**Background**

We make small motors, plastic parts and electronics for toy brands, and want a finished product of our own. It is a pocket quadcopter that folds and sends a live first-person picture to a phone. Beginners will fly it indoors and in calm air outdoors, and carry it in a jacket pocket.

**Goals**

- Folded, with the propellers turned by hand to suit, it fits a case of 85 × 70 × 32 mm.
- Ready to fly, it weighs at most 32 g.
- It hovers for 0.13 h (7.8 minutes) on a 3.7 V supply, drawing about 7 W with the picture on.
- It folds and unfolds without tools, with a push of less than 10 N at each rotor, and stays put in both positions.
- The user changes the battery without tools.
- The user replaces a propeller by hand and can see which kind goes where.

**Constraints**

- Volume is 200,000 a year.
- Factory cost is at most 9 US dollars, without handset, charger and packaging.
- The final assembly line has no soldering stations. Boards arrive there populated and tested.
- The battery plugs into our existing charger, which has a two-pole BT2.0 socket.
- Control comes from our 2.4 GHz handset or from the phone.
- It survives these brief loads: 0.15 N m on a rotor arm pushed against either end of its travel, 10 N upward under one rotor in a hard landing, and 15 N on top of the body from a gripping hand.
- It may be left switched on and streaming in still air at 25 °C. No component may then pass its rated temperature.

The designer's answer:

**Four rotors in a pocket**

The case and the hover time pull against each other. A rigid craft inside 85 × 70 mm has room for two 33 mm discs nose to tail. For a given lift, ideal rotor power goes with 1/diameter, so 42 mm propellers need about a fifth less. I take 41.8 mm. Open, the blades then sweep 104 × 92 mm, so the arms must fold.

Each arm turns on a vertical pivot at x ±17.1, y ±19.2 mm, with the rotor 15 mm out and the open arm 23° ahead of or behind sideways. Folding toward the nose and tail would put the front pods at y 33, through the corners of the body. Folding 90° toward the waist lays them beside it. The front and rear pods of a side then stop with 0.3 mm between their outer clips, so 15 mm is about the longest arm these pivots allow. With both propellers of a side turned to 45°, their centrelines lie 7.6 mm apart and the blades need 6.6. Folded, the craft is 77 × 62 × 27.5 mm.

**What keeps it in the air**

I design for 26 g, but my tally of the pieces comes nearer 29 g, so I use 29 for the rotors. Each lifts 7.3 g, 0.071 N. Over a disc of 1,370 mm² the ideal power is 0.071^1.5 / √(2 × 1.2 × 0.00137) = 0.33 W, or 1.3 W for four. If rotors and motors this small turn a fifth of the input into lift, that is about 6.5 W, and the video board adds 0.95 W. Then 7.5 W × 0.13 h / 3.7 V is 264 mAh, or 301 at the 3.24 V that the cell's own resistance leaves. A 250 mAh cell would last about 6.5 minutes, so I choose a 300 mAh pouch cell, 18 × 31 × 7.7 mm with its protection board. It is rated 30C, or 9 A, against 4.4 A at full throttle.

The cost aim decides the motors. Brushless motors would be more efficient and last longer, but each needs a three-phase driver. A brushed 6 × 12 mm coreless motor needs one transistor. It drives the propeller directly, because gears would add pieces and mass. Hover takes about 0.3 mN m of its rated 0.55. I expect 11.5 g of thrust per rotor on a fresh cell and 9.5 g on a half-empty one. That is 1.6 and 1.3 times the weight: enough for a beginner, but a lazy climb late in the flight.

**A hinge that also closes the body**

The body is a lower cover and a chassis, meeting 13 mm above the floor. Each arm's eye turns on a 3.0 mm post of the cover, under a domed lug of the chassis. One screw draws the dome onto the post's end, so it clamps the shells and not the arm. Four screws thus make the pivots and hold the body together.

Friction alone would loosen with wear, so I use a detent. Three teeth 0.25 mm high on the post's collar meet teeth under the eye, and a silicone ring above is the spring. On the tips it presses with about 17 N. At 2.1 mm radius, up a 40° flank with friction, that gives about 50 mN m, and the ring's own rub brings it to about 65. This is 4 N at the rotor. The arm starts to climb at about 14 mN m, and a stalled motor twists it with only 1.2.

The ends of the lug's skirt are the stops. Open, a shoulder on the eye meets one at 3.7 mm radius, so 0.15 N m gives 41 N over 0.85 × 3.8 mm, or 13 MPa. Folded, the beam's side meets the other at 4.4 mm, but only over the top 1.9 mm, because the motor leads pass below. That gives 34 N and about 18 MPa.

In a hard landing the arm is a cantilever. Its weakest section is 3 mm from the pivot, where the leads leave the channel: 10 N × 12 mm / 3.9 mm³ = 31 MPa. ABS yields at about 40 and costs less than polycarbonate, but the inner corners there are sharp in the model and need a radius. The post is less certain. If it took the whole 150 N mm alone it would see 57 MPa, so it relies on its socket in the dome and on the two lugs to share the moment. That share has to be worked out: above 100 N mm, the post must be thicker.

**Two boards over one cell**

The cell is the heaviest single piece, so it lies low and central. It enters from below through a door with a tongue in front and a sprung latch behind. A foam pad takes up its thickness. Its plug fits the existing charger, which spares the craft a charging circuit. The mating socket hangs on a 35 mm pigtail, so the pair can be drawn out of the belly and parted in the fingers.

The video board lies 2 mm above the cell, with an insulating PET sheet in the gap and air on both sides of it. Its front end, with the Wi-Fi chip, reaches past the cell over four slots in the belly. Three slots in each side let air past. The flight board needs the side switch, the status lights and the motor plugs within reach, so it lies on top, under the canopy. One large board would save two connectors, but it would put the Wi-Fi heat beside the motion sensor and barometer.

Each pair of motor leads rises in a duct in the foot, runs inside the beam and passes the pivot on the side toward which the arm folds. The leads are longest with the arm open, so folding only slackens them, by about 5 mm. They end in plugs rated 2.5 A, against 2.1 A stalled.

**Moulds and the line**

At 200,000 a year, steel moulds pay for every plastic piece. Walls are about 1 mm with 0.6° of draft on most faces that draw. The shells part at the seam, which also halves the camera's hole, so neither needs a slide there. The canopy needs one at each end, over its hooks. One foot serves all four corners. The arms are left- and right-handed, because the leads leave on one side and the stop's shoulder stands on the other.

The propellers are polypropylene, which bends in a crash where a stiffer plastic would snap. I keep the blade's middle at 0.9 mm so that it fills in our moulds. A thinner blade would be lighter and lift better.

Assembly runs upward. The sheet, the video board with its camera, the arms complete with motors and feet, and the rings go into the lower cover. The chassis and its four screws follow. The flight board is screwed down. The motor plugs go in from above, and the plug of the video board's link slides in from behind. Then the canopy snaps on and the propellers are pressed on. The cell and door come last. For service, the canopy prises off at a notch in the tail and uncovers every motor plug.

**Against the brief**

- Folded size: met, 77 × 62 × 27.5 mm against 85 × 70 × 32.
- Mass: probably met, 26 g by design and 29 g by the tally, against 32. The boards' chips aren't in the model and have to be added.
- Hover time: to be tested, and probably missed by a little. At 7.5 W the cell gives 2.3 A, and its own 0.2 Ω takes 0.46 V. The other 3.24 V × 0.3 Ah is 0.97 Wh, and at 7.5 W that is 7.8 minutes, but only if the whole charge is usable. Whatever stays in the cell shortens the flight. The draw is half a watt above the brief's 7 W. It needs thinner blades to cut the draw, or a larger cell and bay, and I would not release the craft until it has hovered for 7.8 minutes.
- Folding push: to be tested. About 4 N, and 2 to 9 N over the tolerances, against 10. The detent holds 14 mN m against a stalled motor's 1.2, but the ring's loss of squeeze with age has to be worked out.
- Arm against its stops: to be tested. The stop faces hold, at 13 MPa open and 18 MPa folded; the bending of the post is open, and has to be worked out for about 42 N.
- Hard landing: to be tested. The beam sees 31 MPa of about 40, without its sharp corners; the post's share is open.
- Grip on the canopy: to be tested, once the bending of its 0.95 mm crown is worked out.
- Battery change: met, by thumbnail and fingers.
- Propellers: the marking is met. Pips under the clockwise blades match round marks on their two lugs, though nothing stops a careless swap. The pull that takes a propeller off is to be tested.
- No soldering on the line: met. The aerials and the pigtail are soldered on at the board stage.
- Charger and control: met, by the BT2.0 plug, the 2.4 GHz receiver and the Wi-Fi link.
- Standing and streaming at 25 °C: to be tested first. I estimate 69 °C at the camera against its limit of 70. The belly stands only 1.7 mm above the table, which leaves the air a way in of about 70 mm² round the four slots, twice their own area. It needs more margin, by larger vents or a slower picture on the ground. The Wi-Fi chip's temperature isn't worked out yet, and must be.
- Factory cost: not costed. The parts have to be priced against 9 dollars before release. Brushed motors, ABS, shared screws and one foot for four corners serve it.

design.py (build123d, millimetres) builds the pieces and their assembly, and ends with product, the parts list, where each made piece names the folder of its shop programs. Its other words: bodies: what moves as one, the first standing still; joins: how the copies of a body hold; joints: a tree, each at 0 in the pose drawn; after: joints that move first; holds_by: the pair that keeps a setting, or hand, or load; stops: copies that meet at the end of a range; followers: pushed along until they touch; cables: drawn only; order: each copy with the way it comes from, and how far; show: about six seconds of the product at work; yearly: how many are made in a year; spec: the ratings, loads, sizes and flows of such a product; turn: leaves its place by turning; drives: what moves each axis; balances: it walks, flies, swims or balances. Part 1 of 2:

FILE: design.py
"""Folding pocket camera quadcopter. Z is up, the nose points to +y, the origin lies on the floor midway between the rotors."""

import functools
import math

from build123d import *


# Mouldings
wall = 0.95  # of the shells
plate = 1.1  # floors, lugs, arms and feet
rib_t = 1.1
draft = 0.6
play = 0.1  # each side of what moves or drops in

# Levels
belly_z = 1.7
floor_z = belly_z + plate
seam_z = 13.0  # lower cover to chassis
slot_z = 17.25  # roof of the arms' slots, with room for the detents' lift
deck_z = 17.9  # the flight board lies here
rim_z = 20.0  # chassis to canopy
lug_z = 21.1
crown_z = 25.4

# Body in plan
nose_y, tail_y = 32.1, -29.9
waist_half = 12.3
side_fall, side_run, side_fullness = 2.45, 30, 2.8  # the sides draw in toward the ends
end_half, end_sag = 7.8, 0.3
corner_clip = 1.55
chassis_lean = 0.1
belly_inset, belly_shorter, belly_r = 0.7, 1.4, 1.5
chin_y, chin_r = 18.0, 20

# Canopy
crease_half, crease_fall = 10.1, 2.3
crown_r, camber_r = 175, 47  # along and across
skirt_h, facet_bulge = 0.6, 0.12
window_at, window_turn = (8.6, 21.1), 6
window_clear, window_bevel = (1.9, 3.6), (3.5, 5.8)
window_z, window_tilt, window_deep = 22.2, 22, 1.5
hook_x, hook_w, hook_inset, hook_tip_z = 6.0, 2.6, 2.0, 12.2
catch_z, catch_slope, barb, catch_gap = 13.4, 25, 0.45, 0.15
pry_w, pry_h = 4.0, 0.7
guide_y = 3.0
side_vent_ys, side_vent_w, side_vent_h = (2.0, 4.5, 7.0), 1.4, 2.3

# Lugs and pivots; a lug's own x runs along the open arm, its y toward the near end of the body
hinge_x, hinge_y = 17.1, 19.2
arm_angle = 23  # from sideways
fold = 90
lug_r, lug_flare, lug_back, lug_edge, lug_roof = 4.2, 13.5, 11, 2.1, 1.1
recess_d, recess_blend, head_z = 3.2, 0.35, 19.6
tip_flat_x, tip_flat_half = 3.8, 1.5
mark_at, mark_d, mark_deep = (-3.7, -0.9), 2.2, 0.3
post_d, post_z, eye_play = 3.0, 18.6, 0.1
gusset_x, gusset_slope = -1.0, 30
lead_gap, lead_gap_z = 1.4, 15.0  # the skirt stays this far from the folded arm where the leads pass
fence_xs, fence_t, fence_h = (-8.2, -4.8), 0.9, 1.6
screw_d, screw_head_d, screw_head_h, pilot_d, screw_hole_d = 1.4, 2.7, 1.16, 1.05, 1.6
pivot_screw_l, board_screw_l = 5, 4

# Arm and foot
arm_l = 15.0
beam_half, eye_r = 2.5, 2.65
shoulder_r = lug_r - play
arm_z0, arm_z1 = seam_z + play, 16.9
pod_r, pod_z, pod_lip, pod_hole_d = 4.15, 22.5, 1.0, 3.4
step_x, step_half, step_r = 9.0, 1.8, 0.95
duct_half = 0.75
duct_x, duct_z = 9.6, 6.4
lead_notch_x, lead_notch_z = 3.9, 14.6
strap_half, strap_t, strap_z0, strap_z1 = 2.3, 1.05, 8.0, 22.2
strap_window_half, strap_catch_z, strap_barb = 1.1, 21.0, 0.68
cone_z, toe_r = 5.5, 1.7
cover_x, key_l = 5.5, 4.0

# Detent: three teeth on each collar catch between teeth under the arm's eye, open and folded; the arm has to rise by tooth_h to pass them.
# An O-ring 3 x 1.2 of greased silicone, 50 Shore A, is the spring: 3.4 N when seated and 17 N on the teeth's tops.
# The arm starts to climb at 14 mN m and clicks over at 65 mN m (30 to 130 over the tolerances), which is 4 N at the pod
teeth, tooth_h, tooth_top, tooth_flank, tooth_turn = 3, 0.25, 7, 8, 15  # top, flank and the first tooth's place in degrees round the post
ring_id, ring_cord, ring_squeeze, ring_groove_r = 3.0, 1.2, 0.2, 3.15
ring_z = arm_z1 + ring_cord - ring_squeeze

# Coreless motor 612: can 6 x 12, shaft 0.8
motor_d, motor_l, shaft_d, shaft_l = 6.0, 12.0, 0.8, 5.6
motor_z = pod_z - pod_lip
motor_seat = 6.0
pod_crush, foot_crush, shaft_crush = 0.04, 0.1, 0.03  # each side: the pod's ribs centre the can, the foot's grip it

# Propeller
prop_r, hub_d, hub_h, hub_dome = 20.9, 4.0, 4.2, 1.2
hub_z = pod_z + 0.8
blade_z, blade_edge, blade_camber = 2.5, 0.25, 0.05  # the camber is a share of the chord
# radius, half chord, pitch angle, thickness
# The aerofoil tapers to thin edges, but its middle is thickened to fill in the mould
blade_rows = [(1.2, 1.55, 25, 1.0), (2.5, 2.1, 24, 0.95), (5.5, 2.8, 21.5, 0.9), (9, 3.25, 18, 0.9), (13.5, 3.6, 14, 0.9), (17, 3.2, 11, 0.9), (19.3, 2.3, 10, 0.9),
              (20.3, 1.45, 9.5, 0.85), (20.75, 0.75, 9, 0.7), (prop_r, 0.25, 9, 0.45)]
aerofoil = [(-1, 0), (-0.75, 0.55), (-0.4, 0.9), (0.1, 1), (0.6, 0.95), (0.88, 0.65), (1, 0)]  # from the trailing to the leading edge: place on the half chord, share of the thickness
pip_at, pip_d, pip_h = 4.5, 1.6, 0.25
prop_angles = (63, 115, 118, 62)  # front left, front right, rear left, rear right

# Cell and its bay
cell_w, pouch_l, cell_t = 18.0, 29.0, 7.7
guard_w, guard_l, guard_t = 16.0, 2.0, 6.0  # the protection board, taped on the pouch's tail end
cell_l = pouch_l + guard_l
sheet_t, pad_free, pad_fitted = 0.2, 1.5, 1.0  # the pad is soft open-cell foam
cell_z = floor_z + pad_fitted
bay_z = cell_z + cell_t
bay_half, bay_end, bay_lead_in, bay_corner = cell_w / 2 + play, cell_l / 2 + 2 * play, 0.3, 1.2
bridge_w, bridge_t = 2.4, 1.0
sheet_z, sheet_half = bay_z + bridge_t, bay_half - 2 * play
door_half, door_front = bay_half + bay_lead_in - play, bay_end + bay_lead_in - play
door_waist_y, door_tail_half, door_tail_y = -17.5, 7.0, -23.7
latch_half, latch_gap, latch_z = 3.0, 1.4, floor_z + 6.2
latch_y = door_tail_y - latch_gap - plate
door_tongue_half, door_tongue_l = 3.0, 1.5
rib_ys, stop_x = (0.0, 10.0), 6.0
vent_xs, vent_y, vent_size = (-3.9, -1.3, 1.3, 3.9), 21.5, (7.0, 1.4)
door_vent_x, door_vent_size = 6.4, (7.0, 1.8)
pad_size = (10, 18)

# Camera
camera_w, camera_l, camera_y, lens_d, lens_l = 6.5, 3.2, 26.8, 5.4, 1.7
flex_t, flex_neck, flex_w, flex_bow = 0.15, 6.0, 12.5, 1.3
stiffener_t, stiffener_l = 0.3, 4.0  # the flex's end, as the Hirose FH12 takes it

# Boards
board_t = 0.8
board_z = deck_z + board_t
flight_edge = [(10.1, -20.5), (10.9, -10.0), (10.9, 10.0), (9.7, 23.5)]
beam_ys, beam_w, beam_h = (rib_ys[1], -12.5), 2.4, 1.8
board_screws = [(-7.5, beam_ys[0]), (7.5, beam_ys[1])]
board_pegs = [(-x, y) for x, y in board_screws]
boss_d, boss_z, peg_d = 3.2, 14.6, 1.2
wifi_half, wifi_nose_half, wifi_y0, wifi_y1, tab_half = 9.6, 8.8, -0.5, 26.3, 10.6
ledge_z = seam_z + 0.5  # the Wi-Fi board lies here, 2 above the cell, with air on both sides of the sheet between them
wifi_z = ledge_z + board_t
baro_at, baro_foam = (0.0, 13.6), (6.0, 6.0, 3.0)
antenna_at, wifi_antenna_at, antenna_hole = (8.6, 1.8), (7.0, 22.4), 0.5
fork_xs, fork_z = (0.0, -5.4), 6.0  # the Wi-Fi antenna lies in two forks in the chin

# Switch: its body faces left
switch_x, switch_y, switch_travel = -8.7, -6.7, 1.5
switch_size, switch_face, switch_pegs, switch_peg_d = (2.6, 6.7, 1.4), 1.6, (0.33, 1.5), 0.9
lever_w, lever_t, lever_tip = 1.2, 0.8, -13.8

# Sockets, each placed by its middle
motor_pitch, motor_socket, motor_plug_h, motor_wire_z = 1.2, (4.2, 4.5, 1.4), 1.55, 0.9  # Molex Pico-EZmate 78171, plugged from above
front_socket, rear_socket = (3.4, 20.9), (6.7, -17.9)
lead_lane, lead_loop = 8.4, (4.0, 6.2)  # the motor leads' x in the body, and how far their loops begin beyond the front and rear sockets
cell_pitch, cell_pin_d, cell_lead_d = 2.0, 1.0, 1.1  # BT2.0
cell_socket, cell_plug_out, cell_plug_y = (6.2, 3.4, 6.0), 5.0, -19.2
pigtail_xs, pigtail_y, pigtail_pad = (3.0, 5.0), -9.3, (1.6, 3.2)  # plus and minus, under the flight board
link_pitch, link_socket, link_deep, link_plug_out = 1.0, (6.0, 4.25, 2.9), 3.0, 1.8  # JST SH
link_ys, link_loop_y, link_wire_z = (2.2, -17.8), -24.5, 1.4  # on the Wi-Fi board, on the flight board
flex_socket, flex_socket_y = (15.1, 5.6, 2.0), 15.2  # Hirose FH12, 24 ways at 0.5
flex_z = wifi_z + 0.7
plug_grip = 0.02

corners = [("front left", -1, 1), ("front right", 1, 1), ("rear left", -1, -1), ("rear right", 1, -1)]
ON_BASE = (Align.CENTER, Align.CENTER, Align.MIN)


def lean(height, angle=draft):
    return height * math.tan(math.radians(angle))


def half_width(y):
    return waist_half - side_fall * (abs(y) / side_run) ** side_fullness


def level(z):
    return Plane.XY.offset(z)


def plan(inset=0.0, shorter=0.0):
    """The body's outline, drawn in by inset all round and by shorter at both ends."""
    ends = [(nose_y - inset - shorter, 1), (tail_y + inset + shorter, -1)]
    front, rear = (y - way * (end_sag + corner_clip - 0.4 * inset) for y, way in ends)
    side = [(half_width(y) - inset, y) for y in (rear + (front - rear) * k / 8 for k in range(9))]
    with BuildSketch() as outline:
        with BuildLine():
            for hand in (1, -1):
                Spline(*[(hand * x, y) for x, y in side])
            for (y, way), (x1, y1) in zip(ends, (side[-1], side[0])):
                x0, y0 = end_half - 0.4 * inset, y - way * end_sag
                ThreePointArc((-x0, y0), (0, y), (x0, y0))
                for hand in (1, -1):
                    Line((hand * x0, y0), (hand * x1, y1))
        make_face()
    return outline.sketch


def through(*levels):
    """A solid through outlines of the body, each (z, inset, shorter)."""
    with BuildPart() as body:
        for z, *insets in levels:
            with BuildSketch(level(z)):
                add(plan(*insets))
        loft(ruled=True)
    return body.part


def drafted(outline, z0, z1, taper):
    """A block on an outline at z0, which narrows toward z1."""
    face = outline.faces()[0]
    with BuildPart() as block:
        extrude(face if face.normal_at().Z > 0 else -face, amount=abs(z1 - z0), taper=taper)
    return Pos(0, 0, z0) * (block.part if block.part.center().Z * (z1 - z0) > 0 else block.part.mirror(Plane.XY))


def prism(points, z0, z1, taper=draft):
    with BuildSketch() as outline:
        with BuildLine():
            Polyline(*points, close=True)
        make_face()
    return drafted(outline.sketch, z0, z1, taper)


def rib(x0, x1, y0, y1, z0, z1, taper=draft):
    (x0, x1), (y0, y1) = sorted((x0, x1)), sorted((y0, y1))
    return prism([(x0, y0), (x1, y0), (x1, y1), (x0, y1)], z0, z1, taper)


def turned(profile, x=0.0, y=0.0):
    """A round body from its (radius, z) profile, standing at x, y."""
    with BuildPart() as body:
        with BuildSketch(Plane.XZ):
            with BuildLine():
                Polyline(*profile, close=True)
            make_face()
        revolve(axis=Axis.Z)
    return Pos(x, y) * body.part


def cap(d, height):
    """A low dome on z = 0."""
    with BuildPart() as dome:
        with BuildSketch(Plane.XZ):
            with BuildLine():
                TangentArc((0, height), (d / 2, 0), tangent=(1, 0))
                Polyline((d / 2, 0), (0, 0), (0, height))
            make_face()
        revolve(axis=Axis.Z)
    return dome.part


def across(profile, x, width):
    """A (y, z) profile drawn across the body, width wide about x."""
    with BuildPart() as body:
        with BuildSketch(Plane.YZ.offset(x)):
            with BuildLine():
                Polyline(*profile, close=True)
            make_face()
        extrude(amount=width / 2, both=True)
    return body.part


def at_lugs(shape):
    """Four copies of a feature of the front right lug, in the order of corners."""
    right = Pos(hinge_x, hinge_y) * Rot(0, 0, arm_angle) * shape
    left = right.mirror(Plane.YZ)
    return [left, right, left.mirror(Plane.XZ), right.mirror(Plane.XZ)]


def lug_block(inset, z0, z1, edge=0.0):
    """A lug's outline, drawn in by inset, from z0 to z1, with the edge at z1 rounded."""
    r, flare = lug_r - inset, math.radians(lug_flare)
    heel = (r * math.sin(flare), -r * math.cos(flare))
    with BuildPart() as lug:
        with BuildSketch(mode=Mode.PRIVATE) as outline:
            with BuildLine():
                ThreePointArc((0, r), (r, 0), heel)
                Polyline(heel, (-lug_back, heel[1] - (lug_back + heel[0]) * math.tan(flare)), (-lug_back, r), (0, r))
            make_face()
        add(drafted(outline.sketch, z0, z1, draft))
        if edge:
            fillet([e for e in lug.edges().group_by(Axis.Z)[-1 if z1 > z0 else 0] if e.center().X > 1 - lug_back], edge)
    return lug.part


def hook_face(way):
    """The y of the canopy hooks' outer faces at the nose (1) or the tail (-1)."""
    return (nose_y if way > 0 else tail_y) - way * hook_inset


@functools.cache
def canopy_body(inset, bottom):
    """The crown between two side facets, drawn in by inset and carried down to bottom."""
    with BuildPart() as body:
        for k in range(-5, 6):
            y = k * (nose_y + 1) / 5
            top = crown_z - y * y / (2 * crown_r)
            crease = crease_half - crease_fall * (y / nose_y) ** 2
            foot = Vector(half_width(y) - lean(skirt_h, 3), rim_z + skirt_h)
            shoulder = Vector(crease, top - crease**2 / (2 * camber_r))
            way = (shoulder - foot).normalized()
            out = Vector(way.Y, -way.X)
            roof = Vector(crease / camber_r, 1).normalized()
            foot -= (out + Vector(1, 0)) * (inset / (1 + out.X))
            shoulder -= (out + roof) * (inset / (1 + out.dot(roof)))
            points = [Vector(foot.X + lean(foot.Y - bottom, 3), bottom), foot, (foot + shoulder) / 2 + out * facet_bulge, shoulder]
            with BuildSketch(Plane.XZ.offset(-y)):
                with BuildLine():
                    right, left = ([(hand * p.X, p.Y) for p in points] for hand in (1, -1))
                    Polyline(left[1], left[0], right[0], right[1])
                    ThreePointArc(*right[1:])
                    ThreePointArc(right[3], (0, top - inset * math.hypot(1, y / crown_r)), left[3])
                    ThreePointArc(*left[:0:-1])
                make_face()
        loft()
        trims = []
        for z, draw in ((bottom - 1, inset - lean(rim_z - bottom + 1, 2)), (crown_z + 1, inset + lean(crown_z + 1 - rim_z, 2))):
            with BuildSketch(level(z), mode=Mode.PRIVATE) as trim:
                with BuildLine():
                    for end, way in ((nose_y, 1), (tail_y, -1)):
                        x0, y0 = end_half - 0.4 * draw, end - way * (draw + end_sag)
                        slope = corner_clip / (half_width(end - way * (end_sag + corner_clip)) - end_half)
                        ThreePointArc((-x0, y0), (0, end - way * draw), (x0, y0))
                        for hand in (1, -1):
                            Polyline((hand * x0, y0), (hand * (x0 + 6), y0 - way * 6 * slope), (hand * (x0 + 6), 0))
                make_face()
            trims.append(trim.sketch)
        loft(trims, ruled=True, mode=Mode.INTERSECT)
    return body.part


def windows():
    """The two diamond windows with their bevels."""
    (clear_w, clear_l), (bevel_w, bevel_l) = window_clear, window_bevel
    steps = [(clear_w - 0.2, clear_l - 0.2, -2.0), (clear_w, clear_l, 0), (bevel_w, bevel_l, window_deep), (bevel_w + 0.2, bevel_l + 0.2, window_deep + 1.5)]
    diamonds = [Face(Wire.make_polygon([(x, y, window_z + z - lean(x, window_tilt)) for x, y in ((w / 2, 0), (0, l / 2), (-w / 2, 0), (0, -l / 2))])) for w, l, z in steps]
    with BuildPart() as window:
        loft(diamonds, ruled=True)
    right = Pos(*window_at) * Rot(0, 0, window_turn) * window.part
    return [right, right.mirror(Plane.YZ)]


def arches():
    """The room that the canopy's rim leaves for the lugs."""
    return at_lugs(lug_block(-play, seam_z, lug_z + play, lug_edge + play))


def make_canopy():
    with BuildPart() as inside:
        for way in (1, -1):  # snap hooks; their sloped barbs take up the play, and let go when the canopy is prised off
            y, tip, out = hook_face(way), hook_tip_z, barb + play / 2
            profile = [(y + way * 1.4, rim_z + 3), (y + way * 1.4, rim_z), (y, rim_z), (y, catch_z + lean(out, catch_slope)), (y + way * out, catch_z), (y + way * out, catch_z - 0.2),
                       (y - way * 0.15, tip), (y - way * 0.75, tip), (y - way * 1.05, rim_z + 3)]
            for hand in (1, -1):
                add(across(profile, hand * hook_x, hook_w))
        for hand in (1, -1):  # guides inside the chassis's rim
            x = half_width(guide_y) - wall - 2 * play
            add(rib(hand * (x - 1.1), hand * x, guide_y - rib_t / 2, guide_y + rib_t / 2, rim_z + 4.5, rim_z - 0.9, 0))
        with BuildPart(mode=Mode.INTERSECT):
            add(canopy_body(wall / 2, rim_z - 0.5))
            add(rib(-waist_half, waist_half, tail_y, nose_y, hook_tip_z - 1, rim_z, 0))
    with BuildPart() as canopy:
        add(canopy_body(0, rim_z))
        add(canopy_body(wall, rim_z - 1), mode=Mode.SUBTRACT)
        add(arches(), mode=Mode.SUBTRACT)
        add(windows(), mode=Mode.SUBTRACT)
        add(inside.part)
    return canopy.part


def lens_hole():
    """The camera looks through the seam at the nose."""
    with BuildPart() as hole:
        with BuildSketch(Plane.XZ.offset(-(camera_y + camera_l))):
            with Locations((0, seam_z)):
                Circle(lens_d / 2 + play)
        extrude(amount=-4)
    return hole.part


@functools.cache
def lug_room():
    """What is hollow under a lug: the arm's slot, the chamber for the leads, the ring's groove and the post's socket. The ends of the two skirts are the arm's stops."""
    reach = lug_r + 2
    with BuildPart() as room:
        add(lug_block(wall, seam_z, slot_z))
        add(prism([(-beam_half - lean(play), -reach), (reach, -reach), (reach, reach), (-lean(play), reach), (-lean(play), 0), (-beam_half - lean(play), 0)], seam_z, slot_z))
        add(rib(-beam_half - lead_gap, 0, -reach, 0, seam_z, lead_gap_z))
        r = post_d / 2 + play / 2
        add(turned([(0, slot_z), (ring_groove_r + 0.05, slot_z), (ring_groove_r, ring_z), (r + 0.15, ring_z), (r, ring_z + 0.15), (r, post_z), (0, post_z)]))
    return room.part


@functools.cache
def lug_pockets():
    """Cores that hollow the domes between the pivot's boss and the body."""
    r, roof = ring_groove_r + 0.8, lug_z - lug_roof
    with BuildPart() as pocket:
        add(lug_block(wall + lean(slot_z - seam_z), slot_z, roof, lug_edge - wall))
        add(rib(-beam_half - 0.2, lug_r, -2 * lug_r, 2 * lug_r, lug_z, slot_z - 1), mode=Mode.SUBTRACT)
        add(turned([(0, slot_z), (r, slot_z), (r + lean(roof - slot_z), roof), (0, roof)]), mode=Mode.SUBTRACT)
    with BuildPart() as pockets:
        add(at_lugs(pocket.part))
        add(through((slot_z - 1, chassis_lean), (lug_z, 0.0)), mode=Mode.SUBTRACT)
    return pockets.part


def pilot_hole(x, y, z0, z1):
    """The core hole of a thread-forming screw, with its lead-in."""
    r = pilot_d / 2
    return turned([(0, z0), (r, z0), (r, z1 - 0.2), (r + 0.2, z1), (0, z1)], x, y)


def catches():
    """The four ramps inside the chassis's ends, under which the canopy's barbs catch."""
    out = []
    for way in (1, -1):
        y, z = hook_face(way) + way * play / 2, catch_z + lean(barb, catch_slope)
        out += [across([(y, z), (y + way * barb, catch_z), (y + way * 1.3, catch_z), (y + way * 1.3, deck_z), (y + way * 0.95, deck_z), (y, z + 0.4)], hand * hook_x, hook_w) for hand in (1, -1)]
    return out


def pigtail_notch():
    half, y = cell_lead_d / 2 + play, beam_ys[1]
    return rib(pigtail_xs[0] - half, pigtail_xs[1] + half, y - beam_w, y + beam_w, deck_z, deck_z - cell_lead_d + play)


def screw_recess():
    r, hole = recess_d / 2, screw_hole_d / 2
    with BuildPart() as recess:
        with BuildSketch(Plane.XZ):
            with BuildLine():
                blend = RadiusArc((r, lug_z - recess_blend), (r + recess_blend, lug_z), recess_blend * 1.05)
                Polyline(blend @ 1, (0, lug_z), (0, post_z), (hole, post_z), (hole, head_z), (r - 0.05, head_z), blend @ 0)
            make_face()
        revolve(axis=Axis.Z)
    return recess.part


def side_vents():
    """Slots in both sides, level with the Wi-Fi board, which the rotors' wash passes."""
    r, top = side_vent_w / 2, seam_z + side_vent_h - side_vent_w / 2
    with BuildPart() as vents:
        with BuildSketch(Plane.YZ):
            for y in side_vent_ys:
                with BuildLine():
                    crown = ThreePointArc((y - r, top), (y, top + r), (y + r, top))
                    Polyline(crown @ 1, (y + r + play, seam_z - 1), (y - r - play, seam_z - 1), crown @ 0)
                make_face()
        extrude(amount=waist_half + 1, both=True)
    return vents.part


def make_chassis():
    with BuildPart() as chassis:
        add(through((seam_z, 0), (rim_z, chassis_lean)))
        add(at_lugs(lug_block(0, seam_z, lug_z, lug_edge)))
        add(through((seam_z, wall), (deck_z, wall + 0.08), (lug_z, wall + 0.04)), mode=Mode.SUBTRACT)
        add(at_lugs(lug_room()), mode=Mode.SUBTRACT)
        add(lug_pockets(), mode=Mode.SUBTRACT)
        add(side_vents(), mode=Mode.SUBTRACT)
        # screw recesses, the flat in each lug's tip, and the round mark on the lugs of the clockwise rotors
        add(at_lugs(screw_recess()), mode=Mode.SUBTRACT)
        flat = [(tip_flat_x, -tip_flat_half + 0.3), (lug_r + 0.5, -tip_flat_half - 0.6), (lug_r + 0.5, tip_flat_half + 0.6), (tip_flat_x, tip_flat_half - 0.3)]
        add(at_lugs(prism(flat, lug_z + 1, slot_z - 1)), mode=Mode.SUBTRACT)
        add(at_lugs(Pos(*mark_at, lug_z) * cap(mark_d, -mark_deep))[::3], mode=Mode.SUBTRACT)
        # cross beams under the flight board, with its bosses and pegs
        for y in beam_ys:
            x = half_width(y) - wall / 2
            add(rib(-x, x, y - beam_w / 2, y + beam_w / 2, deck_z, deck_z - beam_h))
        for hand in (1, -1):  # ribs that hold the Wi-Fi board and the insulating sheet down
            for y in rib_ys:
                add(rib(hand * (wifi_half - 0.9), hand * (half_width(y) - wall / 2), y - rib_t / 2, y + rib_t / 2, deck_z, wifi_z + play))
            add(rib(hand * (sheet_half - 0.6), hand * (sheet_half + 0.8), beam_ys[1] - rib_t / 2, beam_ys[1] + rib_t / 2, deck_z, sheet_z + sheet_t + play))
        # the flight board clamps the cell's pigtail in a notch of the rear beam
        (x0, x1), y, half = pigtail_xs, beam_ys[1], cell_lead_d / 2 + play
        add(rib(x0 - half - 2, x1 + half + 1, y - beam_w / 2, y + beam_w / 2, deck_z, deck_z - beam_h - 0.8))
        add(pigtail_notch(), mode=Mode.SUBTRACT)
        for x, y in board_screws:
            add(turned([(0, boss_z), (boss_d / 2 - lean(deck_z - boss_z), boss_z), (boss_d / 2, deck_z), (0, deck_z)], x, y))
            add(pilot_hole(x, y, boss_z - 2, deck_z), mode=Mode.SUBTRACT)
        for x, y in board_pegs:
            add(turned([(0, deck_z), (peg_d / 2, deck_z), (peg_d / 2, board_z + 0.1), (peg_d / 2 - 0.3, board_z + 0.4), (0, board_z + 0.4)], x, y))
        add(catches())
        add(lens_hole(), mode=Mode.SUBTRACT)
        # the switch's slot, and a notch at the tail for prising the canopy off
        reach = (lever_w + switch_travel) / 2 + 4 * play
        add(rib(lever_tip, -waist_half + 1.5, switch_y - reach, switch_y + reach, rim_z + 1, board_z - play), mode=Mode.SUBTRACT)
        add(rib(-pry_w / 2, pry_w / 2, tail_y - 1, tail_y + 2, rim_z + 1, rim_z - pry_h), mode=Mode.SUBTRACT)
    return chassis.part


def door_outline(gap):
    right = [(door_half + gap, door_front + gap), (door_half + gap, door_waist_y - gap / 2), (door_tail_half + gap / 2, door_tail_y - gap)]
    with BuildSketch() as outline:
        Polygon(*[*right, *[(-x, y) for x, y in reversed(right)]][::-1], align=None)
        fillet(outline.vertices().filter_by_position(Axis.Y, door_waist_y - 1, door_front + 1), bay_corner - play + gap)
    return outline.sketch


def bay_room():
    """The cell's bay, which narrows from the door up to its bridges and so leads the cell in."""
    with BuildPart() as room:
        for z, more in ((floor_z, bay_lead_in), (bay_z, 0)):
            with BuildSketch(level(z)):
                RectangleRounded(2 * (bay_half + more), 2 * (bay_end + more), bay_corner - bay_lead_in + more)
        loft(ruled=True)
    return room.part


def door_opening():
    with BuildPart() as openings:
        with BuildSketch(level(floor_z)):
            add(door_outline(play))
            with Locations((0, (latch_y - play + door_tail_y + 1) / 2)):
                Rectangle(2 * (latch_half + 2 * play), door_tail_y + 1 - latch_y + play)
        extrude(amount=-plate - 0.5)
    return openings.part


def tub(inset):
    """The lower cover's body, drawn in by inset."""
    z = belly_z + inset * plate / wall
    part = (seam_z - z) / (seam_z - belly_z)
    with BuildPart() as body:
        add(through((z, inset + belly_inset * part, belly_shorter * part), (seam_z, inset, 0)))
        with BuildSketch(Plane.YZ):
            with BuildLine():
                sweep_up = CenterArc((chin_y, belly_z + chin_r), chin_r + belly_z - z, -90, 45)
                Polyline(sweep_up @ 0, (chin_y, 0), ((sweep_up @ 1).X, 0), sweep_up @ 1)
            make_face()
        extrude(amount=waist_half + 1, both=True, mode=Mode.SUBTRACT)
        under = [face for face in body.faces() if face.normal_at().Z < -0.8]
        fillet([edge for face in under for edge in face.edges() if sum(edge in other.edges() for other in under) == 1], belly_r - inset)
    return body.part


def gusset():
    """The web under a flat lug."""
    z, deep = seam_z - plate, lean(lug_back + gusset_x, gusset_slope)
    with BuildPart() as web:
        with BuildSketch(Plane.XZ):
            Polygon((gusset_x, z), (-lug_back, z), (-lug_back, z - deep), align=None)
        extrude(amount=rib_t, both=True)
        add(rib(-lug_back - 1, 0, -rib_t / 2 - play, rib_t / 2 + play, z, z - deep), mode=Mode.INTERSECT)
    return web.part


def detent_teeth(angle, root_z, tip_z):
    """A ring of teeth with radial flanks round a pivot, the first at this angle."""
    with BuildPart() as tooth:
        for r in (post_d / 2 - 0.3, eye_r + 0.3):
            top, root = lean(r, tooth_top / 2), lean(r, tooth_top / 2 + tooth_flank)
            with BuildSketch(Plane.YZ.offset(r)):
                with BuildLine():
                    Polyline((-root, root_z), (root, root_z), (top, tip_z), (-top, tip_z), close=True)
                make_face()
        loft(ruled=True)
    return [Rot(0, 0, angle + 360 * k / teeth) * tooth.part for k in range(teeth)]


def pivot_post():
    """The post, its collar with the detent's teeth, and the fence that keeps the leads from under the chassis's skirt."""
    r, fence = post_d / 2, wall + play - lug_r
    with BuildPart() as post:
        add(detent_teeth(tooth_turn, arm_z0, arm_z0 + tooth_h))
        add(turned([(0, seam_z), (eye_r - play, seam_z), (eye_r - 1.5 * play, arm_z0 + 2 * tooth_h), (0, arm_z0 + 2 * tooth_h)]), mode=Mode.INTERSECT)
        add(turned([(0, seam_z), (eye_r + play, seam_z), (eye_r, arm_z0), (r, arm_z0), (r - 0.05, post_z - 0.3), (r - 0.35, post_z), (0, post_z)]))
        add(Rot(0, 0, lug_flare) * rib(*fence_xs, fence, fence + fence_t, seam_z, seam_z + fence_h, 3))
    return post.part


def make_lower_cover():
    with BuildPart() as inside:
        for y in (beam_ys[1], *rib_ys):  # frames round the cell: a bridge on two ribs, which widen toward the pouch
            add(rib(-bay_half - play, bay_half + play, y - bridge_w / 2, y + bridge_w / 2, bay_z, sheet_z))
            for hand in (1, -1):
                flank = [(bay_half - play, bridge_w / 2 + 2 * play), (bay_half + 0.3, bridge_w / 2 + 2 * play), (bay_half + 1.5, rib_t / 2 + play), (waist_half, rib_t / 2 + play)]
                add(prism([(hand * x, y + way * half) for way in (1, -1) for x, half in flank[::way]], floor_z, sheet_z))
        for hand in (1, -1):
            for y in rib_ys:  # ledges that carry the Wi-Fi board; their ears place it
                x = half_width(y) - wall - play
                add(rib(hand * (sheet_half + play), hand * x, y - rib_t / 2, y + rib_t / 2, sheet_z, ledge_z, 0))
                add(rib(hand * (wifi_half + play), hand * x, y - rib_t / 2, y + rib_t / 2, ledge_z, wifi_z - 2 * play, 0))
            # the cell's end stops
            add(rib(hand * stop_x, hand * waist_half, -bay_end - bay_lead_in - rib_t, play - bay_end, floor_z, bay_z))
            add(rib(hand * stop_x, hand * (stop_x + rib_t + play), bay_end - play, bay_end + 3, floor_z, bay_z))
        add(bay_room(), mode=Mode.SUBTRACT)
        y = wifi_antenna_at[1]
        for x in fork_xs:
            add(across([(y - 1.6, belly_z), (y + 1.6, belly_z), (y + 1.5, fork_z + 1.6), (y + 0.8, fork_z + 1.6), (y + 0.3, fork_z + 0.5), (y + 0.25, fork_z - 0.25),
                        (y - 0.25, fork_z - 0.25), (y - 0.3, fork_z + 0.5), (y - 0.8, fork_z + 1.6), (y - 1.5, fork_z + 1.6)], x, 1.0))
        # the camera's pocket
        half, neck = camera_w / 2 + play, lens_d / 2 + 2 * play
        add(rib(-half - rib_t - play, half + rib_t + play, camera_y - rib_t - 1.5 * play, nose_y, floor_z, seam_z))
        add(rib(-half - play / 2, half + play / 2, camera_y - 1.5 * play, camera_y + camera_l + 1.5 * play, seam_z, floor_z), mode=Mode.SUBTRACT)
        add(rib(-neck, neck, camera_y + 1, nose_y + 1, seam_z, floor_z), mode=Mode.SUBTRACT)
        add(rib(-rib_t / 2, rib_t / 2, camera_y - rib_t / 2, nose_y, floor_z, seam_z - half))
        add(rib(-half, half, camera_y - rib_t, camera_y - 2 * play, seam_z, ledge_z))  # the Wi-Fi board's front ledge
        with BuildPart(mode=Mode.INTERSECT):
            add(tub(wall / 2))
            add(through((seam_z, wall / 2), (wifi_z, wall / 2)))
    with BuildPart() as cover:
        add(tub(0))
        add(at_lugs(lug_block(0, seam_z, seam_z - plate, 0.3)))
        add(at_lugs(gusset()))
        add(tub(wall), mode=Mode.SUBTRACT)
        add(door_opening(), mode=Mode.SUBTRACT)
        with BuildSketch(level(belly_z - 1)):  # vents under the Wi-Fi board
            with Locations(*[(x, vent_y) for x in vent_xs]):
                SlotOverall(*vent_size, rotation=90)
        extrude(amount=seam_z - belly_z, mode=Mode.SUBTRACT)
        add(inside.part)
        add(lens_hole(), mode=Mode.SUBTRACT)
        add(at_lugs(pivot_post()))
        add(at_lugs(pilot_hole(0, 0, head_z - pivot_screw_l - 0.7, post_z)), mode=Mode.SUBTRACT)
    return cover.part


def latch_gap_profile():
    slope = lean(latch_z - belly_z)
    return [(door_tail_y, belly_z - 1), (door_tail_y, floor_z), (door_tail_y - slope, latch_z - plate - 0.3), (door_tail_y - slope - 0.3, latch_z - plate),
            (door_tail_y - latch_gap + slope + 0.3, latch_z - plate), (door_tail_y - latch_gap + slope, latch_z - plate - 0.3), (door_tail_y - latch_gap, floor_z), (door_tail_y - latch_gap, belly_z - 1)]


def make_battery_door():
    slope, front = lean(latch_z - belly_z), door_front
    with BuildPart() as door:
        add(drafted(door_outline(0), floor_z, belly_z, draft))
        # the tongue lies on the lower cover's floor; its back slopes clear of the cell
        add(across([(front - 1.2, floor_z), (front + door_tongue_l, floor_z), (front + door_tongue_l, floor_z + 0.5), (front + door_tongue_l - 0.4, floor_z + plate), (front + 0.2, floor_z + plate)], 0, 2 * door_tongue_half))
        # hairpin latch with its barb and a ridge for a thumbnail
        inner = door_tail_y + plate
        add(across([(inner, floor_z), (inner - slope, latch_z - 0.8), (inner - slope - 0.8, latch_z), (latch_y + slope + 0.8, latch_z), (latch_y + slope, latch_z - 0.8),
                    (latch_y, floor_z + 2), (latch_y - play - barb, floor_z + catch_gap + 0.3), (latch_y - play - barb, floor_z + catch_gap), (latch_y, floor_z + catch_gap), (latch_y, belly_z - 0.5),
                    (latch_y + plate, belly_z - 0.5), (latch_y + plate, floor_z)], 0, 2 * latch_half))
        add(across(latch_gap_profile(), 0, 2 * latch_half + 1), mode=Mode.SUBTRACT)
        with BuildSketch(level(floor_z)):  # vents along the cell
            with GridLocations(2 * door_vent_x, door_vent_size[0] + 1.5, 2, 3):
                SlotOverall(*door_vent_size, rotation=90)
        extrude(amount=-plate, mode=Mode.SUBTRACT)
    return door.part


def crush_ribs(z0, z1, crush):
    """Three sharp ribs without draft that the motor's can crushes, from their lead-in at z0 to z1."""
    crest, deep = motor_d / 2 - crush, 0.8
    with BuildPart() as ridge:
        for z, back in ((z0, 0.4), (z0 + math.copysign(1.0, z1 - z0), 0), (z1, 0)):
            with BuildSketch(level(z)):
                Polygon((crest + back, 0), (crest + back + deep, -lean(deep, 30)), (crest + back + deep, lean(deep, 30)), align=None)
        loft(ruled=True)
    return [Pos(arm_l, 0) * Rot(0, 0, angle) * ridge.part for angle in (0, 120, 240)]


def arm_room():
    """The eye with its detent teeth, the motor's seat and the channel for the leads, which leave by a notch on the side toward which the arm folds."""
    r, bore, z = post_d / 2 + eye_play, (motor_d + play) / 2, arm_z0 + tooth_h
    with BuildPart() as relief:
        add(turned([(0, arm_z0), (eye_r + 0.15, arm_z0), (eye_r + 0.1, z), (0, z)]))
        for angle in (tooth_top + tooth_flank, fold - tooth_top - tooth_flank):
            add(detent_teeth(tooth_turn + angle, z, arm_z0), mode=Mode.SUBTRACT)
    with BuildPart() as room:
        add(rib(0, duct_x + plate + play, -beam_half + plate, beam_half - plate, arm_z0, arm_z1 - plate))
        add(rib(0.3, lead_notch_x, -beam_half - 1, 0, arm_z0, lead_notch_z))
        add(turned([(0, arm_z0), (eye_r - 0.1, arm_z0), (eye_r - 0.05, arm_z1), (0, arm_z1)]), mode=Mode.SUBTRACT)
        add(rib(step_x + plate + play / 2, arm_l, -duct_half, duct_half, arm_z0, motor_z))
        add(turned([(0, arm_z0), (bore + 0.25, arm_z0), (bore + 0.06, arm_z0 + 0.4), (bore - 0.02, motor_z), (pod_hole_d / 2, motor_z), (pod_hole_d / 2, pod_z), (0, pod_z)], arm_l))
        add(crush_ribs(motor_z - motor_seat, motor_z, pod_crush), mode=Mode.SUBTRACT)
        add(turned([(0, arm_z0), (r + 0.2, arm_z0), (r, arm_z0 + 0.3), (r - 0.035, arm_z1), (0, arm_z1)]))
        add(relief.part)
    return room.part


def make_arm_b():
    """Front right and rear left; it folds clockwise, seen from above."""
    with BuildPart() as arm:
        with BuildSketch(level(arm_z0)):
            with Locations((arm_l / 2, 0)):
                SlotCenterToCenter(arm_l, 2 * beam_half)
        extrude(amount=arm_z1 - arm_z0, taper=draft)
        add(turned([(0, arm_z0), (eye_r, arm_z0), (eye_r - lean(arm_z1 - arm_z0), arm_z1), (0, arm_z1)]))
        # the shoulder is the open stop: it presses lengthwise on the end of the lug's skirt
        with BuildSketch(mode=Mode.PRIVATE) as shoulder:
            Circle(shoulder_r)
            Rectangle(lug_r, lug_r, align=Align.MIN, mode=Mode.INTERSECT)
        add(drafted(shoulder.sketch, arm_z0, arm_z1, draft))
        # pod, and the step beside it
        waist = pod_r - lean(arm_z1 - arm_z0, 2 * draft)
        add(turned([(0, arm_z0), (pod_r, arm_z0), (waist + 0.03, arm_z1), (0, arm_z1)], arm_l))
        with BuildSketch(mode=Mode.PRIVATE) as top:
            with Locations((arm_l, 0)):
                Circle(waist)
            with Locations(((step_x + arm_l) / 2, 0)):
                Rectangle(arm_l - step_x, 2 * step_half)
            fillet(top.vertices().filter_by_position(Axis.X, step_x - 1, arm_l - 1), step_r)
        with BuildPart() as head:
            add(drafted(top.sketch, arm_z1, pod_z, draft))
            fillet(head.edges().group_by(Axis.Z)[-1], 0.3)
        add(arm_room(), mode=Mode.SUBTRACT)
        # ramp and catch for the foot's strap
        x, half, top = arm_l + pod_r, strap_window_half - 0.2, strap_catch_z - catch_gap
        with BuildSketch(Plane.XZ):
            with BuildLine():
                Polyline((x - 0.6, arm_z0), (x - 0.15, arm_z0), (x + strap_barb, top - 0.55), (x + strap_barb, top), (x - 0.6, top), close=True)
            make_face()
        extrude(amount=half, both=True)
    return arm.part


def make_arm_a():
    """Front left and rear right."""
    with BuildPart() as arm:
        add(make_arm_b())
        mirror(about=Plane.XZ, mode=Mode.REPLACE)
    return arm.part


def strap_window():
    with BuildPart() as window:
        add(rib(arm_l, arm_l + pod_r + 3, -strap_window_half - 0.12, strap_window_half + 0.12, strap_z0 - 1, strap_catch_z))
        add(turned([(0, strap_z0 - 1), (pod_r - lean(arm_z0 - strap_z0 + 1), strap_z0 - 1), (pod_r, arm_z0), (pod_r - 0.1, strap_z1), (0, strap_z1)], arm_l), mode=Mode.SUBTRACT)
    return window.part


def foot_room():
    """The cup that grips the motor, two ribs that keep it from sliding out, and the duct for the leads."""
    seat, bore = motor_z - motor_l - 2 * play, (motor_d + play) / 2
    with BuildPart() as room:
        add(turned([(0, plate), (toe_r - 0.85, plate), (bore - 0.02, cone_z + 0.4), (bore + 0.08, arm_z0 - 0.3), (bore + 0.35, arm_z0), (0, arm_z0)], arm_l))
        for hand in (1, -1):
            add(rib(arm_l - rib_t / 2 - 0.04, arm_l + rib_t / 2 + 0.04, hand * (bore - 0.9), hand * pod_r, 0, seat), mode=Mode.SUBTRACT)
        add(crush_ribs(arm_z0 - 0.4, plate, foot_crush), mode=Mode.SUBTRACT)
        add(rib(duct_x + plate, arm_l - 1, -duct_half - 0.1, duct_half + 0.1, arm_z0, duct_z + plate))
    return room.part


def make_foot():
    inner = pod_r + 0.03
    with BuildPart() as strap:  # it clips over the arm's catch outside the pod
        add(turned([(pod_r - 0.5, strap_z0), (pod_r + 0.1, strap_z0), (inner + strap_t, arm_z0 - 1), (inner + strap_t, arm_z0), (inner + strap_t - 0.07, strap_z1 - 0.3), (inner + strap_t - 0.3, strap_z1),
                    (inner + 0.3, strap_z1), (inner + 0.07, strap_z1 - 0.5), (inner, arm_z0), (pod_r - 0.5, arm_z0)], arm_l))
        add(across([(hand * (strap_half - lean(abs(z - arm_z0))), z) for hand, zs in ((1, (strap_z0, arm_z0, strap_z1)), (-1, (strap_z1, arm_z0, strap_z0))) for z in zs], arm_l + pod_r, pod_r), mode=Mode.INTERSECT)
        add(strap_window(), mode=Mode.SUBTRACT)
    with BuildPart() as foot:
        add(turned([(0, 0), (toe_r, 0), (pod_r - lean(arm_z0 - cone_z), cone_z), (pod_r, arm_z0), (0, arm_z0)], arm_l))
        fillet(foot.edges().filter_by(GeomType.CIRCLE).sort_by(Axis.Z)[:2], 1.0)
        # duct for the leads, and the cover of the arm's channel with its two keys
        add(rib(duct_x, arm_l, -duct_half - plate - 0.1, duct_half + plate + 0.1, arm_z0, duct_z))
        add(rib(cover_x, arm_l, -beam_half, beam_half, arm_z0, arm_z0 - plate))
        for hand in (1, -1):
            add(rib(duct_x + plate - key_l, duct_x + plate, hand * (beam_half - plate - play), hand * (beam_half - plate - play - 0.7), arm_z0, arm_z0 + 0.5, 10))
        add(strap.part)
        add(foot_room(), mode=Mode.SUBTRACT)
    return foot.part


def mean_line(half, pitch, u):
    """The point (y, z) of a blade's cambered mean line at u, which is -1 at the trailing and 1 at the leading edge."""
    return u * half, blade_z + lean(u * half, pitch) + 2 * half * blade_camber * (1 - u * u)


def make_propeller_b():
    """Turns anticlockwise, seen from above."""
    with BuildPart() as blade:
        for r, half, pitch, thick in blade_rows:
            section = [(*mean_line(half, pitch, u), (blade_edge + (thick - blade_edge) * share) / 2) for u, share in aerofoil]
            upper, lower = ([(y, z + way * t) for y, z, t in section] for way in (1, -1))
            with BuildSketch(Plane.YZ.offset(r)):
                with BuildLine():
                    Spline(*upper)
                    Line(upper[-1], lower[-1])
                    Spline(*lower[::-1])
                    Line(lower[0], upper[0])
                make_face()
        loft()
    with BuildPart() as propeller:
        Cylinder(hub_d / 2, hub_h, align=ON_BASE)
        fillet(propeller.edges().sort_by(Axis.Z)[-1], hub_dome)
        with PolarLocations(0, 2):
            add(blade.part)
        add(hub_bore(), mode=Mode.SUBTRACT)
    return propeller.part


def hub_bore():
    """A round bore with three flats that grip the shaft, and its lead-in."""
    r = shaft_d / 2 + 0.02
    with BuildPart() as bore:
        with BuildSketch():
            Circle(r)
            RegularPolygon(shaft_d / 2 - shaft_crush, 3, major_radius=False, mode=Mode.INTERSECT)
        extrude(amount=hub_h)
        add(turned([(0, 0), (r + 0.25, 0), (r - 0.1, 0.4), (0, 0.4)]))
    return bore.part


def make_propeller_a():
    """Turns clockwise, seen from above."""
    with BuildPart() as propeller:
        add(make_propeller_b())
        mirror(about=Plane.XZ, mode=Mode.REPLACE)
        # a pip under each blade matches the round mark on the lugs that it belongs to
        with PolarLocations(pip_at, 2):
            add(turned([(0, blade_z - 0.5 - pip_h), (pip_d / 2 - 0.25, blade_z - 0.5 - pip_h), (pip_d / 2, blade_z + 0.2), (0, blade_z + 0.2)]))
    return propeller.part


def make_motor_can():
    """Can, end cap, bushes and the magnet on its sleeve; z = 0 is the front face."""
    r, bush, end_cap, magnet = motor_d / 2, shaft_d / 2 + 0.02, 2.6 - motor_l, 4 - motor_l
    with BuildPart() as can:
        add(turned([(bush, 0.5), (1.0, 0.5), (1.0, 0), (r - 0.3, 0), (r, -0.3), (r, -motor_l), (0, -motor_l), (0, 0.8 - motor_l), (0.9, 0.8 - motor_l), (0.9, end_cap), (r - 0.35, end_cap), (r - 0.35, -0.6),
                    (1.0, -0.6), (1.0, -1.2), (2.05, -1.2), (2.05, magnet), (bush, magnet), (bush, magnet + 1.5), (0.55, magnet + 1.5), (0.55, -1), (bush, -1)]))
    return can.part


def make_motor_rotor():
    """Shaft, cup winding and commutator."""
    r, z = shaft_d / 2, 3.95 - motor_l
    with BuildPart() as rotor:
        add(turned([(0, shaft_l), (r - 0.1, shaft_l), (r, shaft_l - 0.1), (r, z), (0.8, z), (0.8, z - 0.25), (2.15, z - 0.25), (2.15, -1.5), (2.55, -1.5), (2.55, z - 1.05), (0.7, z - 1.05), (0.7, z - 2.75), (0, z - 3.1)]))
    return rotor.part


def make_friction_ring():
    with BuildPart() as ring:
        Torus((ring_id + ring_cord) / 2, ring_cord / 2)
    return ring.part


def make_screw(length):
    r, head = screw_d / 2, screw_head_d / 2
    with BuildPart() as screw:
        add(turned([(0, -length), (0.15, -length), (r, 1.12 - length), (r, 0), (head, 0), (head, 0.65), (0.95, screw_head_h), (0, screw_head_h)]))
        with BuildSketch(level(screw_head_h)):
            Rectangle(1.7, 0.4)
            Rectangle(0.4, 1.7)
        extrude(amount=-0.7, mode=Mode.SUBTRACT)
    return screw.part


def motor_socket_places():
    """x, y and the way that the mouth faces, in the order of corners."""
    return [(sx * (front_socket if sy > 0 else rear_socket)[0], (front_socket if sy > 0 else rear_socket)[1], sy) for _, sx, sy in corners]


def make_flight_board():
    with BuildPart() as board:
        with BuildSketch() as outline:
            Polygon(*flight_edge, *[(-x, y) for x, y in reversed(flight_edge)], align=None)
            holes = [(board_screws, screw_hole_d), (board_pegs, peg_d + 2 * play), ([antenna_at], antenna_hole),
                     ([(switch_x - switch_pegs[0], switch_y + hand * switch_pegs[1]) for hand in (1, -1)], switch_peg_d)]
            for places, d in holes:
                with Locations(*places):
                    Circle(d / 2, mode=Mode.SUBTRACT)
        extrude(amount=board_t)
    return board.part


def tabbed(half, y0, y1, front_half):
    """The outline of the Wi-Fi board and of the sheet under it: a tab on each side lies between the ledges."""
    a, b = rib_ys[0] + rib_t / 2 + play, rib_ys[1] - rib_t / 2 - play
    right = [(half, y0), (half, a), (tab_half, a), (tab_half, b), (half, b), (half, b + 2), (front_half, y1)]
    return [*right, *[(-x, y) for x, y in reversed(right)]]


def wifi_outline():
    return tabbed(wifi_half, wifi_y0, wifi_y1, wifi_nose_half)


def sheet_outline():
    return tabbed(sheet_half, -cell_l / 2, bay_end, sheet_half)


def make_wifi_board():
    with BuildPart() as board:
        with BuildSketch():
            Polygon(*wifi_outline(), align=None)
            with Locations(wifi_antenna_at):
                Circle(antenna_hole / 2, mode=Mode.SUBTRACT)
        extrude(amount=board_t)
    return board.part


def make_insulating_sheet():
    with BuildPart() as sheet:
        with BuildSketch():
            Polygon(*sheet_outline(), align=None)
        extrude(amount=sheet_t)
    return sheet.part


def make_barometer_foam():
    with BuildPart() as foam:
        with BuildSketch():
            RectangleRounded(*baro_foam[:2], 1)
        extrude(amount=baro_foam[2])
    return foam.part


def make_cell_pad():
    with BuildPart() as pad:
        with BuildSketch():
            RectangleRounded(*pad_size, 1.5)
        extrude(amount=pad_free)
    return pad.part


def make_cell():
    with BuildPart() as cell:
        with Locations((0, guard_l / 2)):
            Box(cell_w, pouch_l, cell_t, align=ON_BASE)
        fillet(cell.edges().filter_by(Axis.Y), 1.5)
        chamfer(cell.faces().sort_by(Axis.Y)[-1].edges(), 0.5)
        with BuildSketch(Plane.XZ.offset(cell_l / 2 - guard_l)):
            with Locations((0, cell_t / 2)):
                RectangleRounded(guard_w, guard_t, 1.0)
        extrude(amount=guard_l)
    return cell.part

def make_camera():
    """Sensor housing, lens barrel and flex; the origin is on the lens's axis at the back face."""
    end, z = flex_socket_y - camera_y, flex_z - seam_z
    free = end + stiffener_l
    with BuildPart() as flex:  # it is bowed, so that camera and board can each find their place
        with BuildSketch(Plane.YZ):
            with BuildLine():
                low, high = (Spline((free, z + t), (free / 2, z + t + flex_bow), (0, z + t), tangents=((1, 0), (1, 0))) for t in (0, flex_t))
                Line(low @ 1, high @ 1)
                Polyline(high @ 0, (free, z + stiffener_t), (end, z + stiffener_t), (end, z), low @ 0)
            make_face()
        extrude(amount=flex_w, both=True)
        right = [(flex_w / 2, end), (flex_w / 2, free), (flex_neck / 2, free + 2.5), (flex_neck / 2, 0)]
        add(prism([*right, *[(-x, y) for x, y in reversed(right)]], 0, 2 * z, 0), mode=Mode.INTERSECT)
    with BuildPart() as camera:
        with BuildSketch(Plane.XZ):
            RectangleRounded(camera_w, camera_w, 0.4)
        extrude(amount=-camera_l)
        with BuildSketch(Plane.XZ.offset(-camera_l)):
            Circle(lens_d / 2)
        extrude(amount=-lens_l)
        with BuildSketch(Plane.XZ.offset(-camera_l - lens_l)):
            Circle(lens_d / 2 - 1)
        extrude(amount=0.5, taper=55, mode=Mode.SUBTRACT)
        add(flex.part)
    return camera.part


def make_flex_socket():
    w, l, h = flex_socket
    with BuildPart() as socket:
        Box(w, l, h, align=ON_BASE)
        add(rib(-flex_w / 2 - 0.02, flex_w / 2 + 0.02, 0, l, flex_z - wifi_z, flex_z - wifi_z + stiffener_t, 0), mode=Mode.SUBTRACT)
    return socket.part


def make_motor_socket():
    """A tray, open above and toward +y, with a key in one side wall."""
    w, l, h = motor_socket
    with BuildPart() as socket:
        Box(w, l, h, align=ON_BASE)
        add(rib(0.45 - w / 2, w / 2 - 0.45, 0.6 - l / 2, l / 2, 0.3, h, 0), mode=Mode.SUBTRACT)
        add(rib(w / 2 - 0.8, w / 2, 0.2, 1.0, 0, h, 0))
    return socket.part


def make_motor_plug():
    w, l, _ = motor_socket
    with BuildPart() as body:
        add(rib(0.45 - plug_grip - w / 2, w / 2 - 0.45 + plug_grip, 0.6 - l / 2, l / 2, 0.3, motor_plug_h, 0))
        add(rib(w / 2 - 0.85, w / 2, 0.15, 1.05, 0, motor_plug_h, 0), mode=Mode.SUBTRACT)
    return body.part


def make_link_socket():
    """Its mouth faces +y, with a key way in its roof."""
    w, l, h = link_socket
    with BuildPart() as socket:
        Box(w, l, h, align=ON_BASE)
        add(rib(0.45 - w / 2, w / 2 - 0.45, l / 2 - link_deep, l / 2, 0.45, h - 0.55, 0), mode=Mode.SUBTRACT)
        add(rib(-0.5, 0.5, l / 2 - link_deep, l / 2, h - 0.55, h - 0.25, 0), mode=Mode.SUBTRACT)
    return socket.part


def make_link_plug():
    w, l, h = link_socket
    tip, back = l / 2 - link_deep, l / 2 + link_plug_out
    with BuildPart() as body:
        add(rib(0.45 - plug_grip - w / 2, w / 2 - 0.45 + plug_grip, tip, back, 0.45, h - 0.55, 0))
        add(rib(-0.45, 0.45, tip, back, h - 0.55, h - 0.3, 0))
        add(rib(-w / 2, w / 2, back - 0.7, back, 0.45, h - 0.55, 0))
    return body.part


def keyed(inset):
    """The outline of the cell's plug and socket, with two clipped corners against a wrong way round."""
    x, y, clip = cell_socket[0] / 2 - inset, cell_socket[1] / 2 - inset, 1 - 0.6 * inset
    return [(-x, -y), (x, -y), (x, y - clip), (x - clip, y), (clip - x, y), (-x, y - clip)]


def make_cell_socket():
    with BuildPart() as socket:
        add(prism(keyed(0), 0, cell_socket[2], 0))
        add(prism(keyed(0.5), 1.5, cell_socket[2], 0), mode=Mode.SUBTRACT)
        with GridLocations(cell_pitch, 0, 2, 1):
            Cylinder(cell_pin_d / 2, cell_socket[2] - 1, align=ON_BASE)
    return socket.part


def make_cell_plug():
    with BuildPart() as body:
        add(prism(keyed(0.5 - plug_grip), 1.5, cell_socket[2], 0))
        add(prism(keyed(0), cell_socket[2], cell_socket[2] + cell_plug_out, 0))
        with GridLocations(cell_pitch, 0, 2, 1):
            Cylinder(cell_pin_d / 2, cell_socket[2] - 0.5, align=ON_BASE, mode=Mode.SUBTRACT)
        with Locations((0, 0, cell_socket[2] + cell_plug_out / 2)), GridLocations(cell_socket[0] + 5, 0, 2, 1):  # a waist for finger and thumb
            Cylinder(3, cell_socket[1], rotation=(90, 0, 0), mode=Mode.SUBTRACT)
    return body.part


def make_switch():
    w, l, h = switch_size
    reach = switch_travel / 2
    with BuildPart() as body:
        add(rib(-switch_face, w - switch_face, -l / 2, l / 2, 0, h, 0))
        add(rib(0.3 - switch_face, 0.6, -1.5 - reach, 1.5 + reach, 0.25, h - 0.25, 0), mode=Mode.SUBTRACT)
        add(rib(-switch_face, 0, -lever_w / 2 - reach - 0.05, lever_w / 2 + reach + 0.05, 0.25, h - 0.25, 0), mode=Mode.SUBTRACT)
        with Locations(*[(-switch_pegs[0], hand * switch_pegs[1], -0.5) for hand in (1, -1)]):
            Cylinder(switch_peg_d / 2 - 0.075, 0.5, align=ON_BASE)
    return body.part


def make_switch_lever():
    z = (switch_size[2] - lever_t) / 2
    with BuildPart() as lever:
        add(rib(0.35 - switch_face, 0.55, -1.5, 1.5, z, z + lever_t, 0))
        add(rib(lever_tip - switch_x, 0, -lever_w / 2, lever_w / 2, z, z + lever_t, 0))
    return lever.part


def arm_place(sx, sy):
    return Pos(sx * hinge_x, sy * hinge_y) * Rot(0, 0, arm_turn(sx, sy))


def arm_turn(sx, sy):
    return sy * arm_angle if sx > 0 else 180 - sy * arm_angle


def lug_point(sx, sy, x, y, z, origin=1):
    """A point of a lug's own frame, or with origin = 0 a direction, in the body's."""
    c, s = math.cos(math.radians(arm_angle)), math.sin(math.radians(arm_angle))
    return [sx * (origin * hinge_x + x * c - y * s), sy * (origin * hinge_y + x * s + y * c), z]


def parked(front, rear, swung=0):
    """The rotors' values that lay the front and rear propellers at these angles from sideways, with the arms folded so far."""
    out = {}
    for (name, sx, sy), drawn in zip(corners, prop_angles):
        angle = front if sy > 0 else rear
        out[f"{name} rotor"] = sx * sy * (sx * angle - drawn) % 180 + swung
    return out


def half_turn(body, a, b, out):
    """A lead's U from a to b, which bulges along out."""
    a, b, out = Vector(a), Vector(b), Vector(out)
    crest = (a + b) / 2 + out * ((b - a).length / 2)
    return [[body, list(p), list(way)] for p, way in ((a, out), (crest, (b - a).normalized()), (b, -out))]


def run(*points):
    """A lead in the body, through pairs of a point and its heading."""
    return [["body", list(point), list(heading)] for point, heading in points]


def motor_lead(corner, k):
    """Lead k of a motor: up the foot's duct, under the beam, round the inner side of the fold, through the lug's chamber and over a loop into its plug.
    It is longest as drawn: folding lets 5 mm go into the chamber and the loop, and unfolding draws them out again."""
    (name, sx, sy), (x, y, _) = corners[corner], motor_socket_places()[corner]
    side, stack, seat, rise = 0.6 * k - 0.3, arm_z0 + 0.45 + 0.6 * k, motor_z - motor_l, duct_x + plate + 0.55

    def on(body, point, way):
        return [body, lug_point(sx, sy, *point), lug_point(sx, sy, *way, origin=0)]

    limb, lane, high, mouth = f"{name} arm", sx * lead_lane, wifi_z + 1.1 + 0.6 * k, y + sy * motor_socket[1] / 2
    loop, pin = y + sy * (lead_loop[sy < 0] - k), x + sx * (0.5 - k) * motor_pitch
    return [*half_turn(limb, lug_point(sx, sy, rise + 3.3, side, seat), lug_point(sx, sy, rise, side, seat), (0, 0, -1)),
            on(limb, (rise, side, arm_z0), (0, 0, 1)), on(limb, (rise - 1.7, side, arm_z0 + 1.7), (-1, 0, 0)), on(limb, (4.9, side / 3 - 0.2, stack), (-1, 0, 0)),
            on(limb, (2.95, -1.45, stack), (-0.4, -0.9, 0)), on("body", (0, -eye_r - 0.7, stack), (-1, 0, 0)), on("body", (-4.4, -2.0, stack + 0.6), (-0.95, 0.2, 0.3)),
            *run(((lane, sy * (hinge_y - 0.7), high), (0, sy, 0))),
            *half_turn("body", (lane, loop, high), (pin, loop, board_z + motor_wire_z), (0, sy, 0)), *run(((pin, mouth, board_z + motor_wire_z), (0, -sy, 0)))]


def link_lead(k):
    """Lead k of the link: from the Wi-Fi board to the tail, and round the flight board's edge into the socket on top, with slack for plugging it in."""
    x, (y0, y1), low, high = (k - 1.5) * link_pitch, (y - link_socket[1] / 2 - link_plug_out for y in link_ys), wifi_z + link_wire_z, board_z + link_wire_z
    return [*run(((x, y0, low), (0, -1, 0)), ((x, beam_ys[1], low - 1.2), (0, -1, 0))), *half_turn("body", (x, link_loop_y, low), (x, link_loop_y, high), (0, -1, 0)), *run(((x, y1, high), (0, 1, 0)))]


def radio_antenna():
    """31 mm of wire, up from its hole and along the inside of the canopy's crown."""
    return run(((*antenna_at, board_z), (0, 0, 1)), ((6.0, -0.6, 23.0), (-0.6, -0.8, 0)), ((0.6, -12, 23.2), (-0.2, -1, 0)), ((0, -24, 22.3), (0, -1, -0.1)))


def wifi_antenna():
    """31 mm of wire, down from its hole and across the empty chin, 7 mm from the cell and the boards."""
    x, y = wifi_antenna_at
    return run(((x, y, ledge_z), (0, 0, -1)), ((x, y, fork_z + 2), (0, 0, -1)), ((x - 2, y, fork_z), (-1, 0, 0)), ((fork_xs[1] - 0.5, y, fork_z), (-1, 0, 0)),
               ((fork_xs[1] - 2.9, y + 2.4, fork_z + 0.8), (0, 0.9, 0.4)), ((-x, y + 6.3, fork_z + 3), (0.6, 0.6, 0.5)), ((2 - x, y + 7, fork_z + 4.8), (0.75, 0.1, 0.65)))


def over_plug(x, y, out, aft=0.0):
    """The loop of a lead from an end of the cell's plug or socket, which lie across the door."""
    z = floor_z + cell_socket[1] / 2
    return half_turn("body", (x, y, z), (x, y - aft, z + 6 * cell_lead_d), (out, 0, 0))


def cell_lead(k):
    """Plus (0) and minus (1), from the plug to the cell's protection board."""
    y = cell_plug_y + (0.5 - k) * cell_pitch
    return [*over_plug((cell_socket[2] + cell_plug_out) / 2, y, 1), *run(((-k * cell_pitch, -cell_l / 2, bay_z - 1.8), (-0.2, 1, -0.3)))]


def pigtail(k):
    """Plus (0) and minus (1), from the socket over a loop in the tail and through the clamp to the flight board. The socket can be drawn 20 mm out of the belly."""
    y, x, z = cell_plug_y + (0.5 - k) * cell_pitch, pigtail_xs[k], deck_z - cell_lead_d / 2
    return [*over_plug(-(cell_socket[2] + cell_plug_out) / 2, y, -1, 2.8 - 0.3 * k),
            *run(((0.2 + 0.3 * k, y - 4.45 + 0.25 * k, seam_z - 0.2), (1, 0, 0.2)), ((x + 0.8 - 0.1 * k, cell_plug_y - 0.4 - 0.3 * k, seam_z + 1.8), (0, 1, 0.55)), ((x, beam_ys[1] - beam_w / 2 - 0.5, z), (0, 1, 0)), ((x, pigtail_y, z), (0, 1, 0)))]


if __name__ == "__main__":
    arm_a, arm_b, foot, can, rotor = make_arm_a(), make_arm_b(), make_foot(), make_motor_can(), make_motor_rotor()
    propeller_a, propeller_b = make_propeller_a(), make_propeller_b()
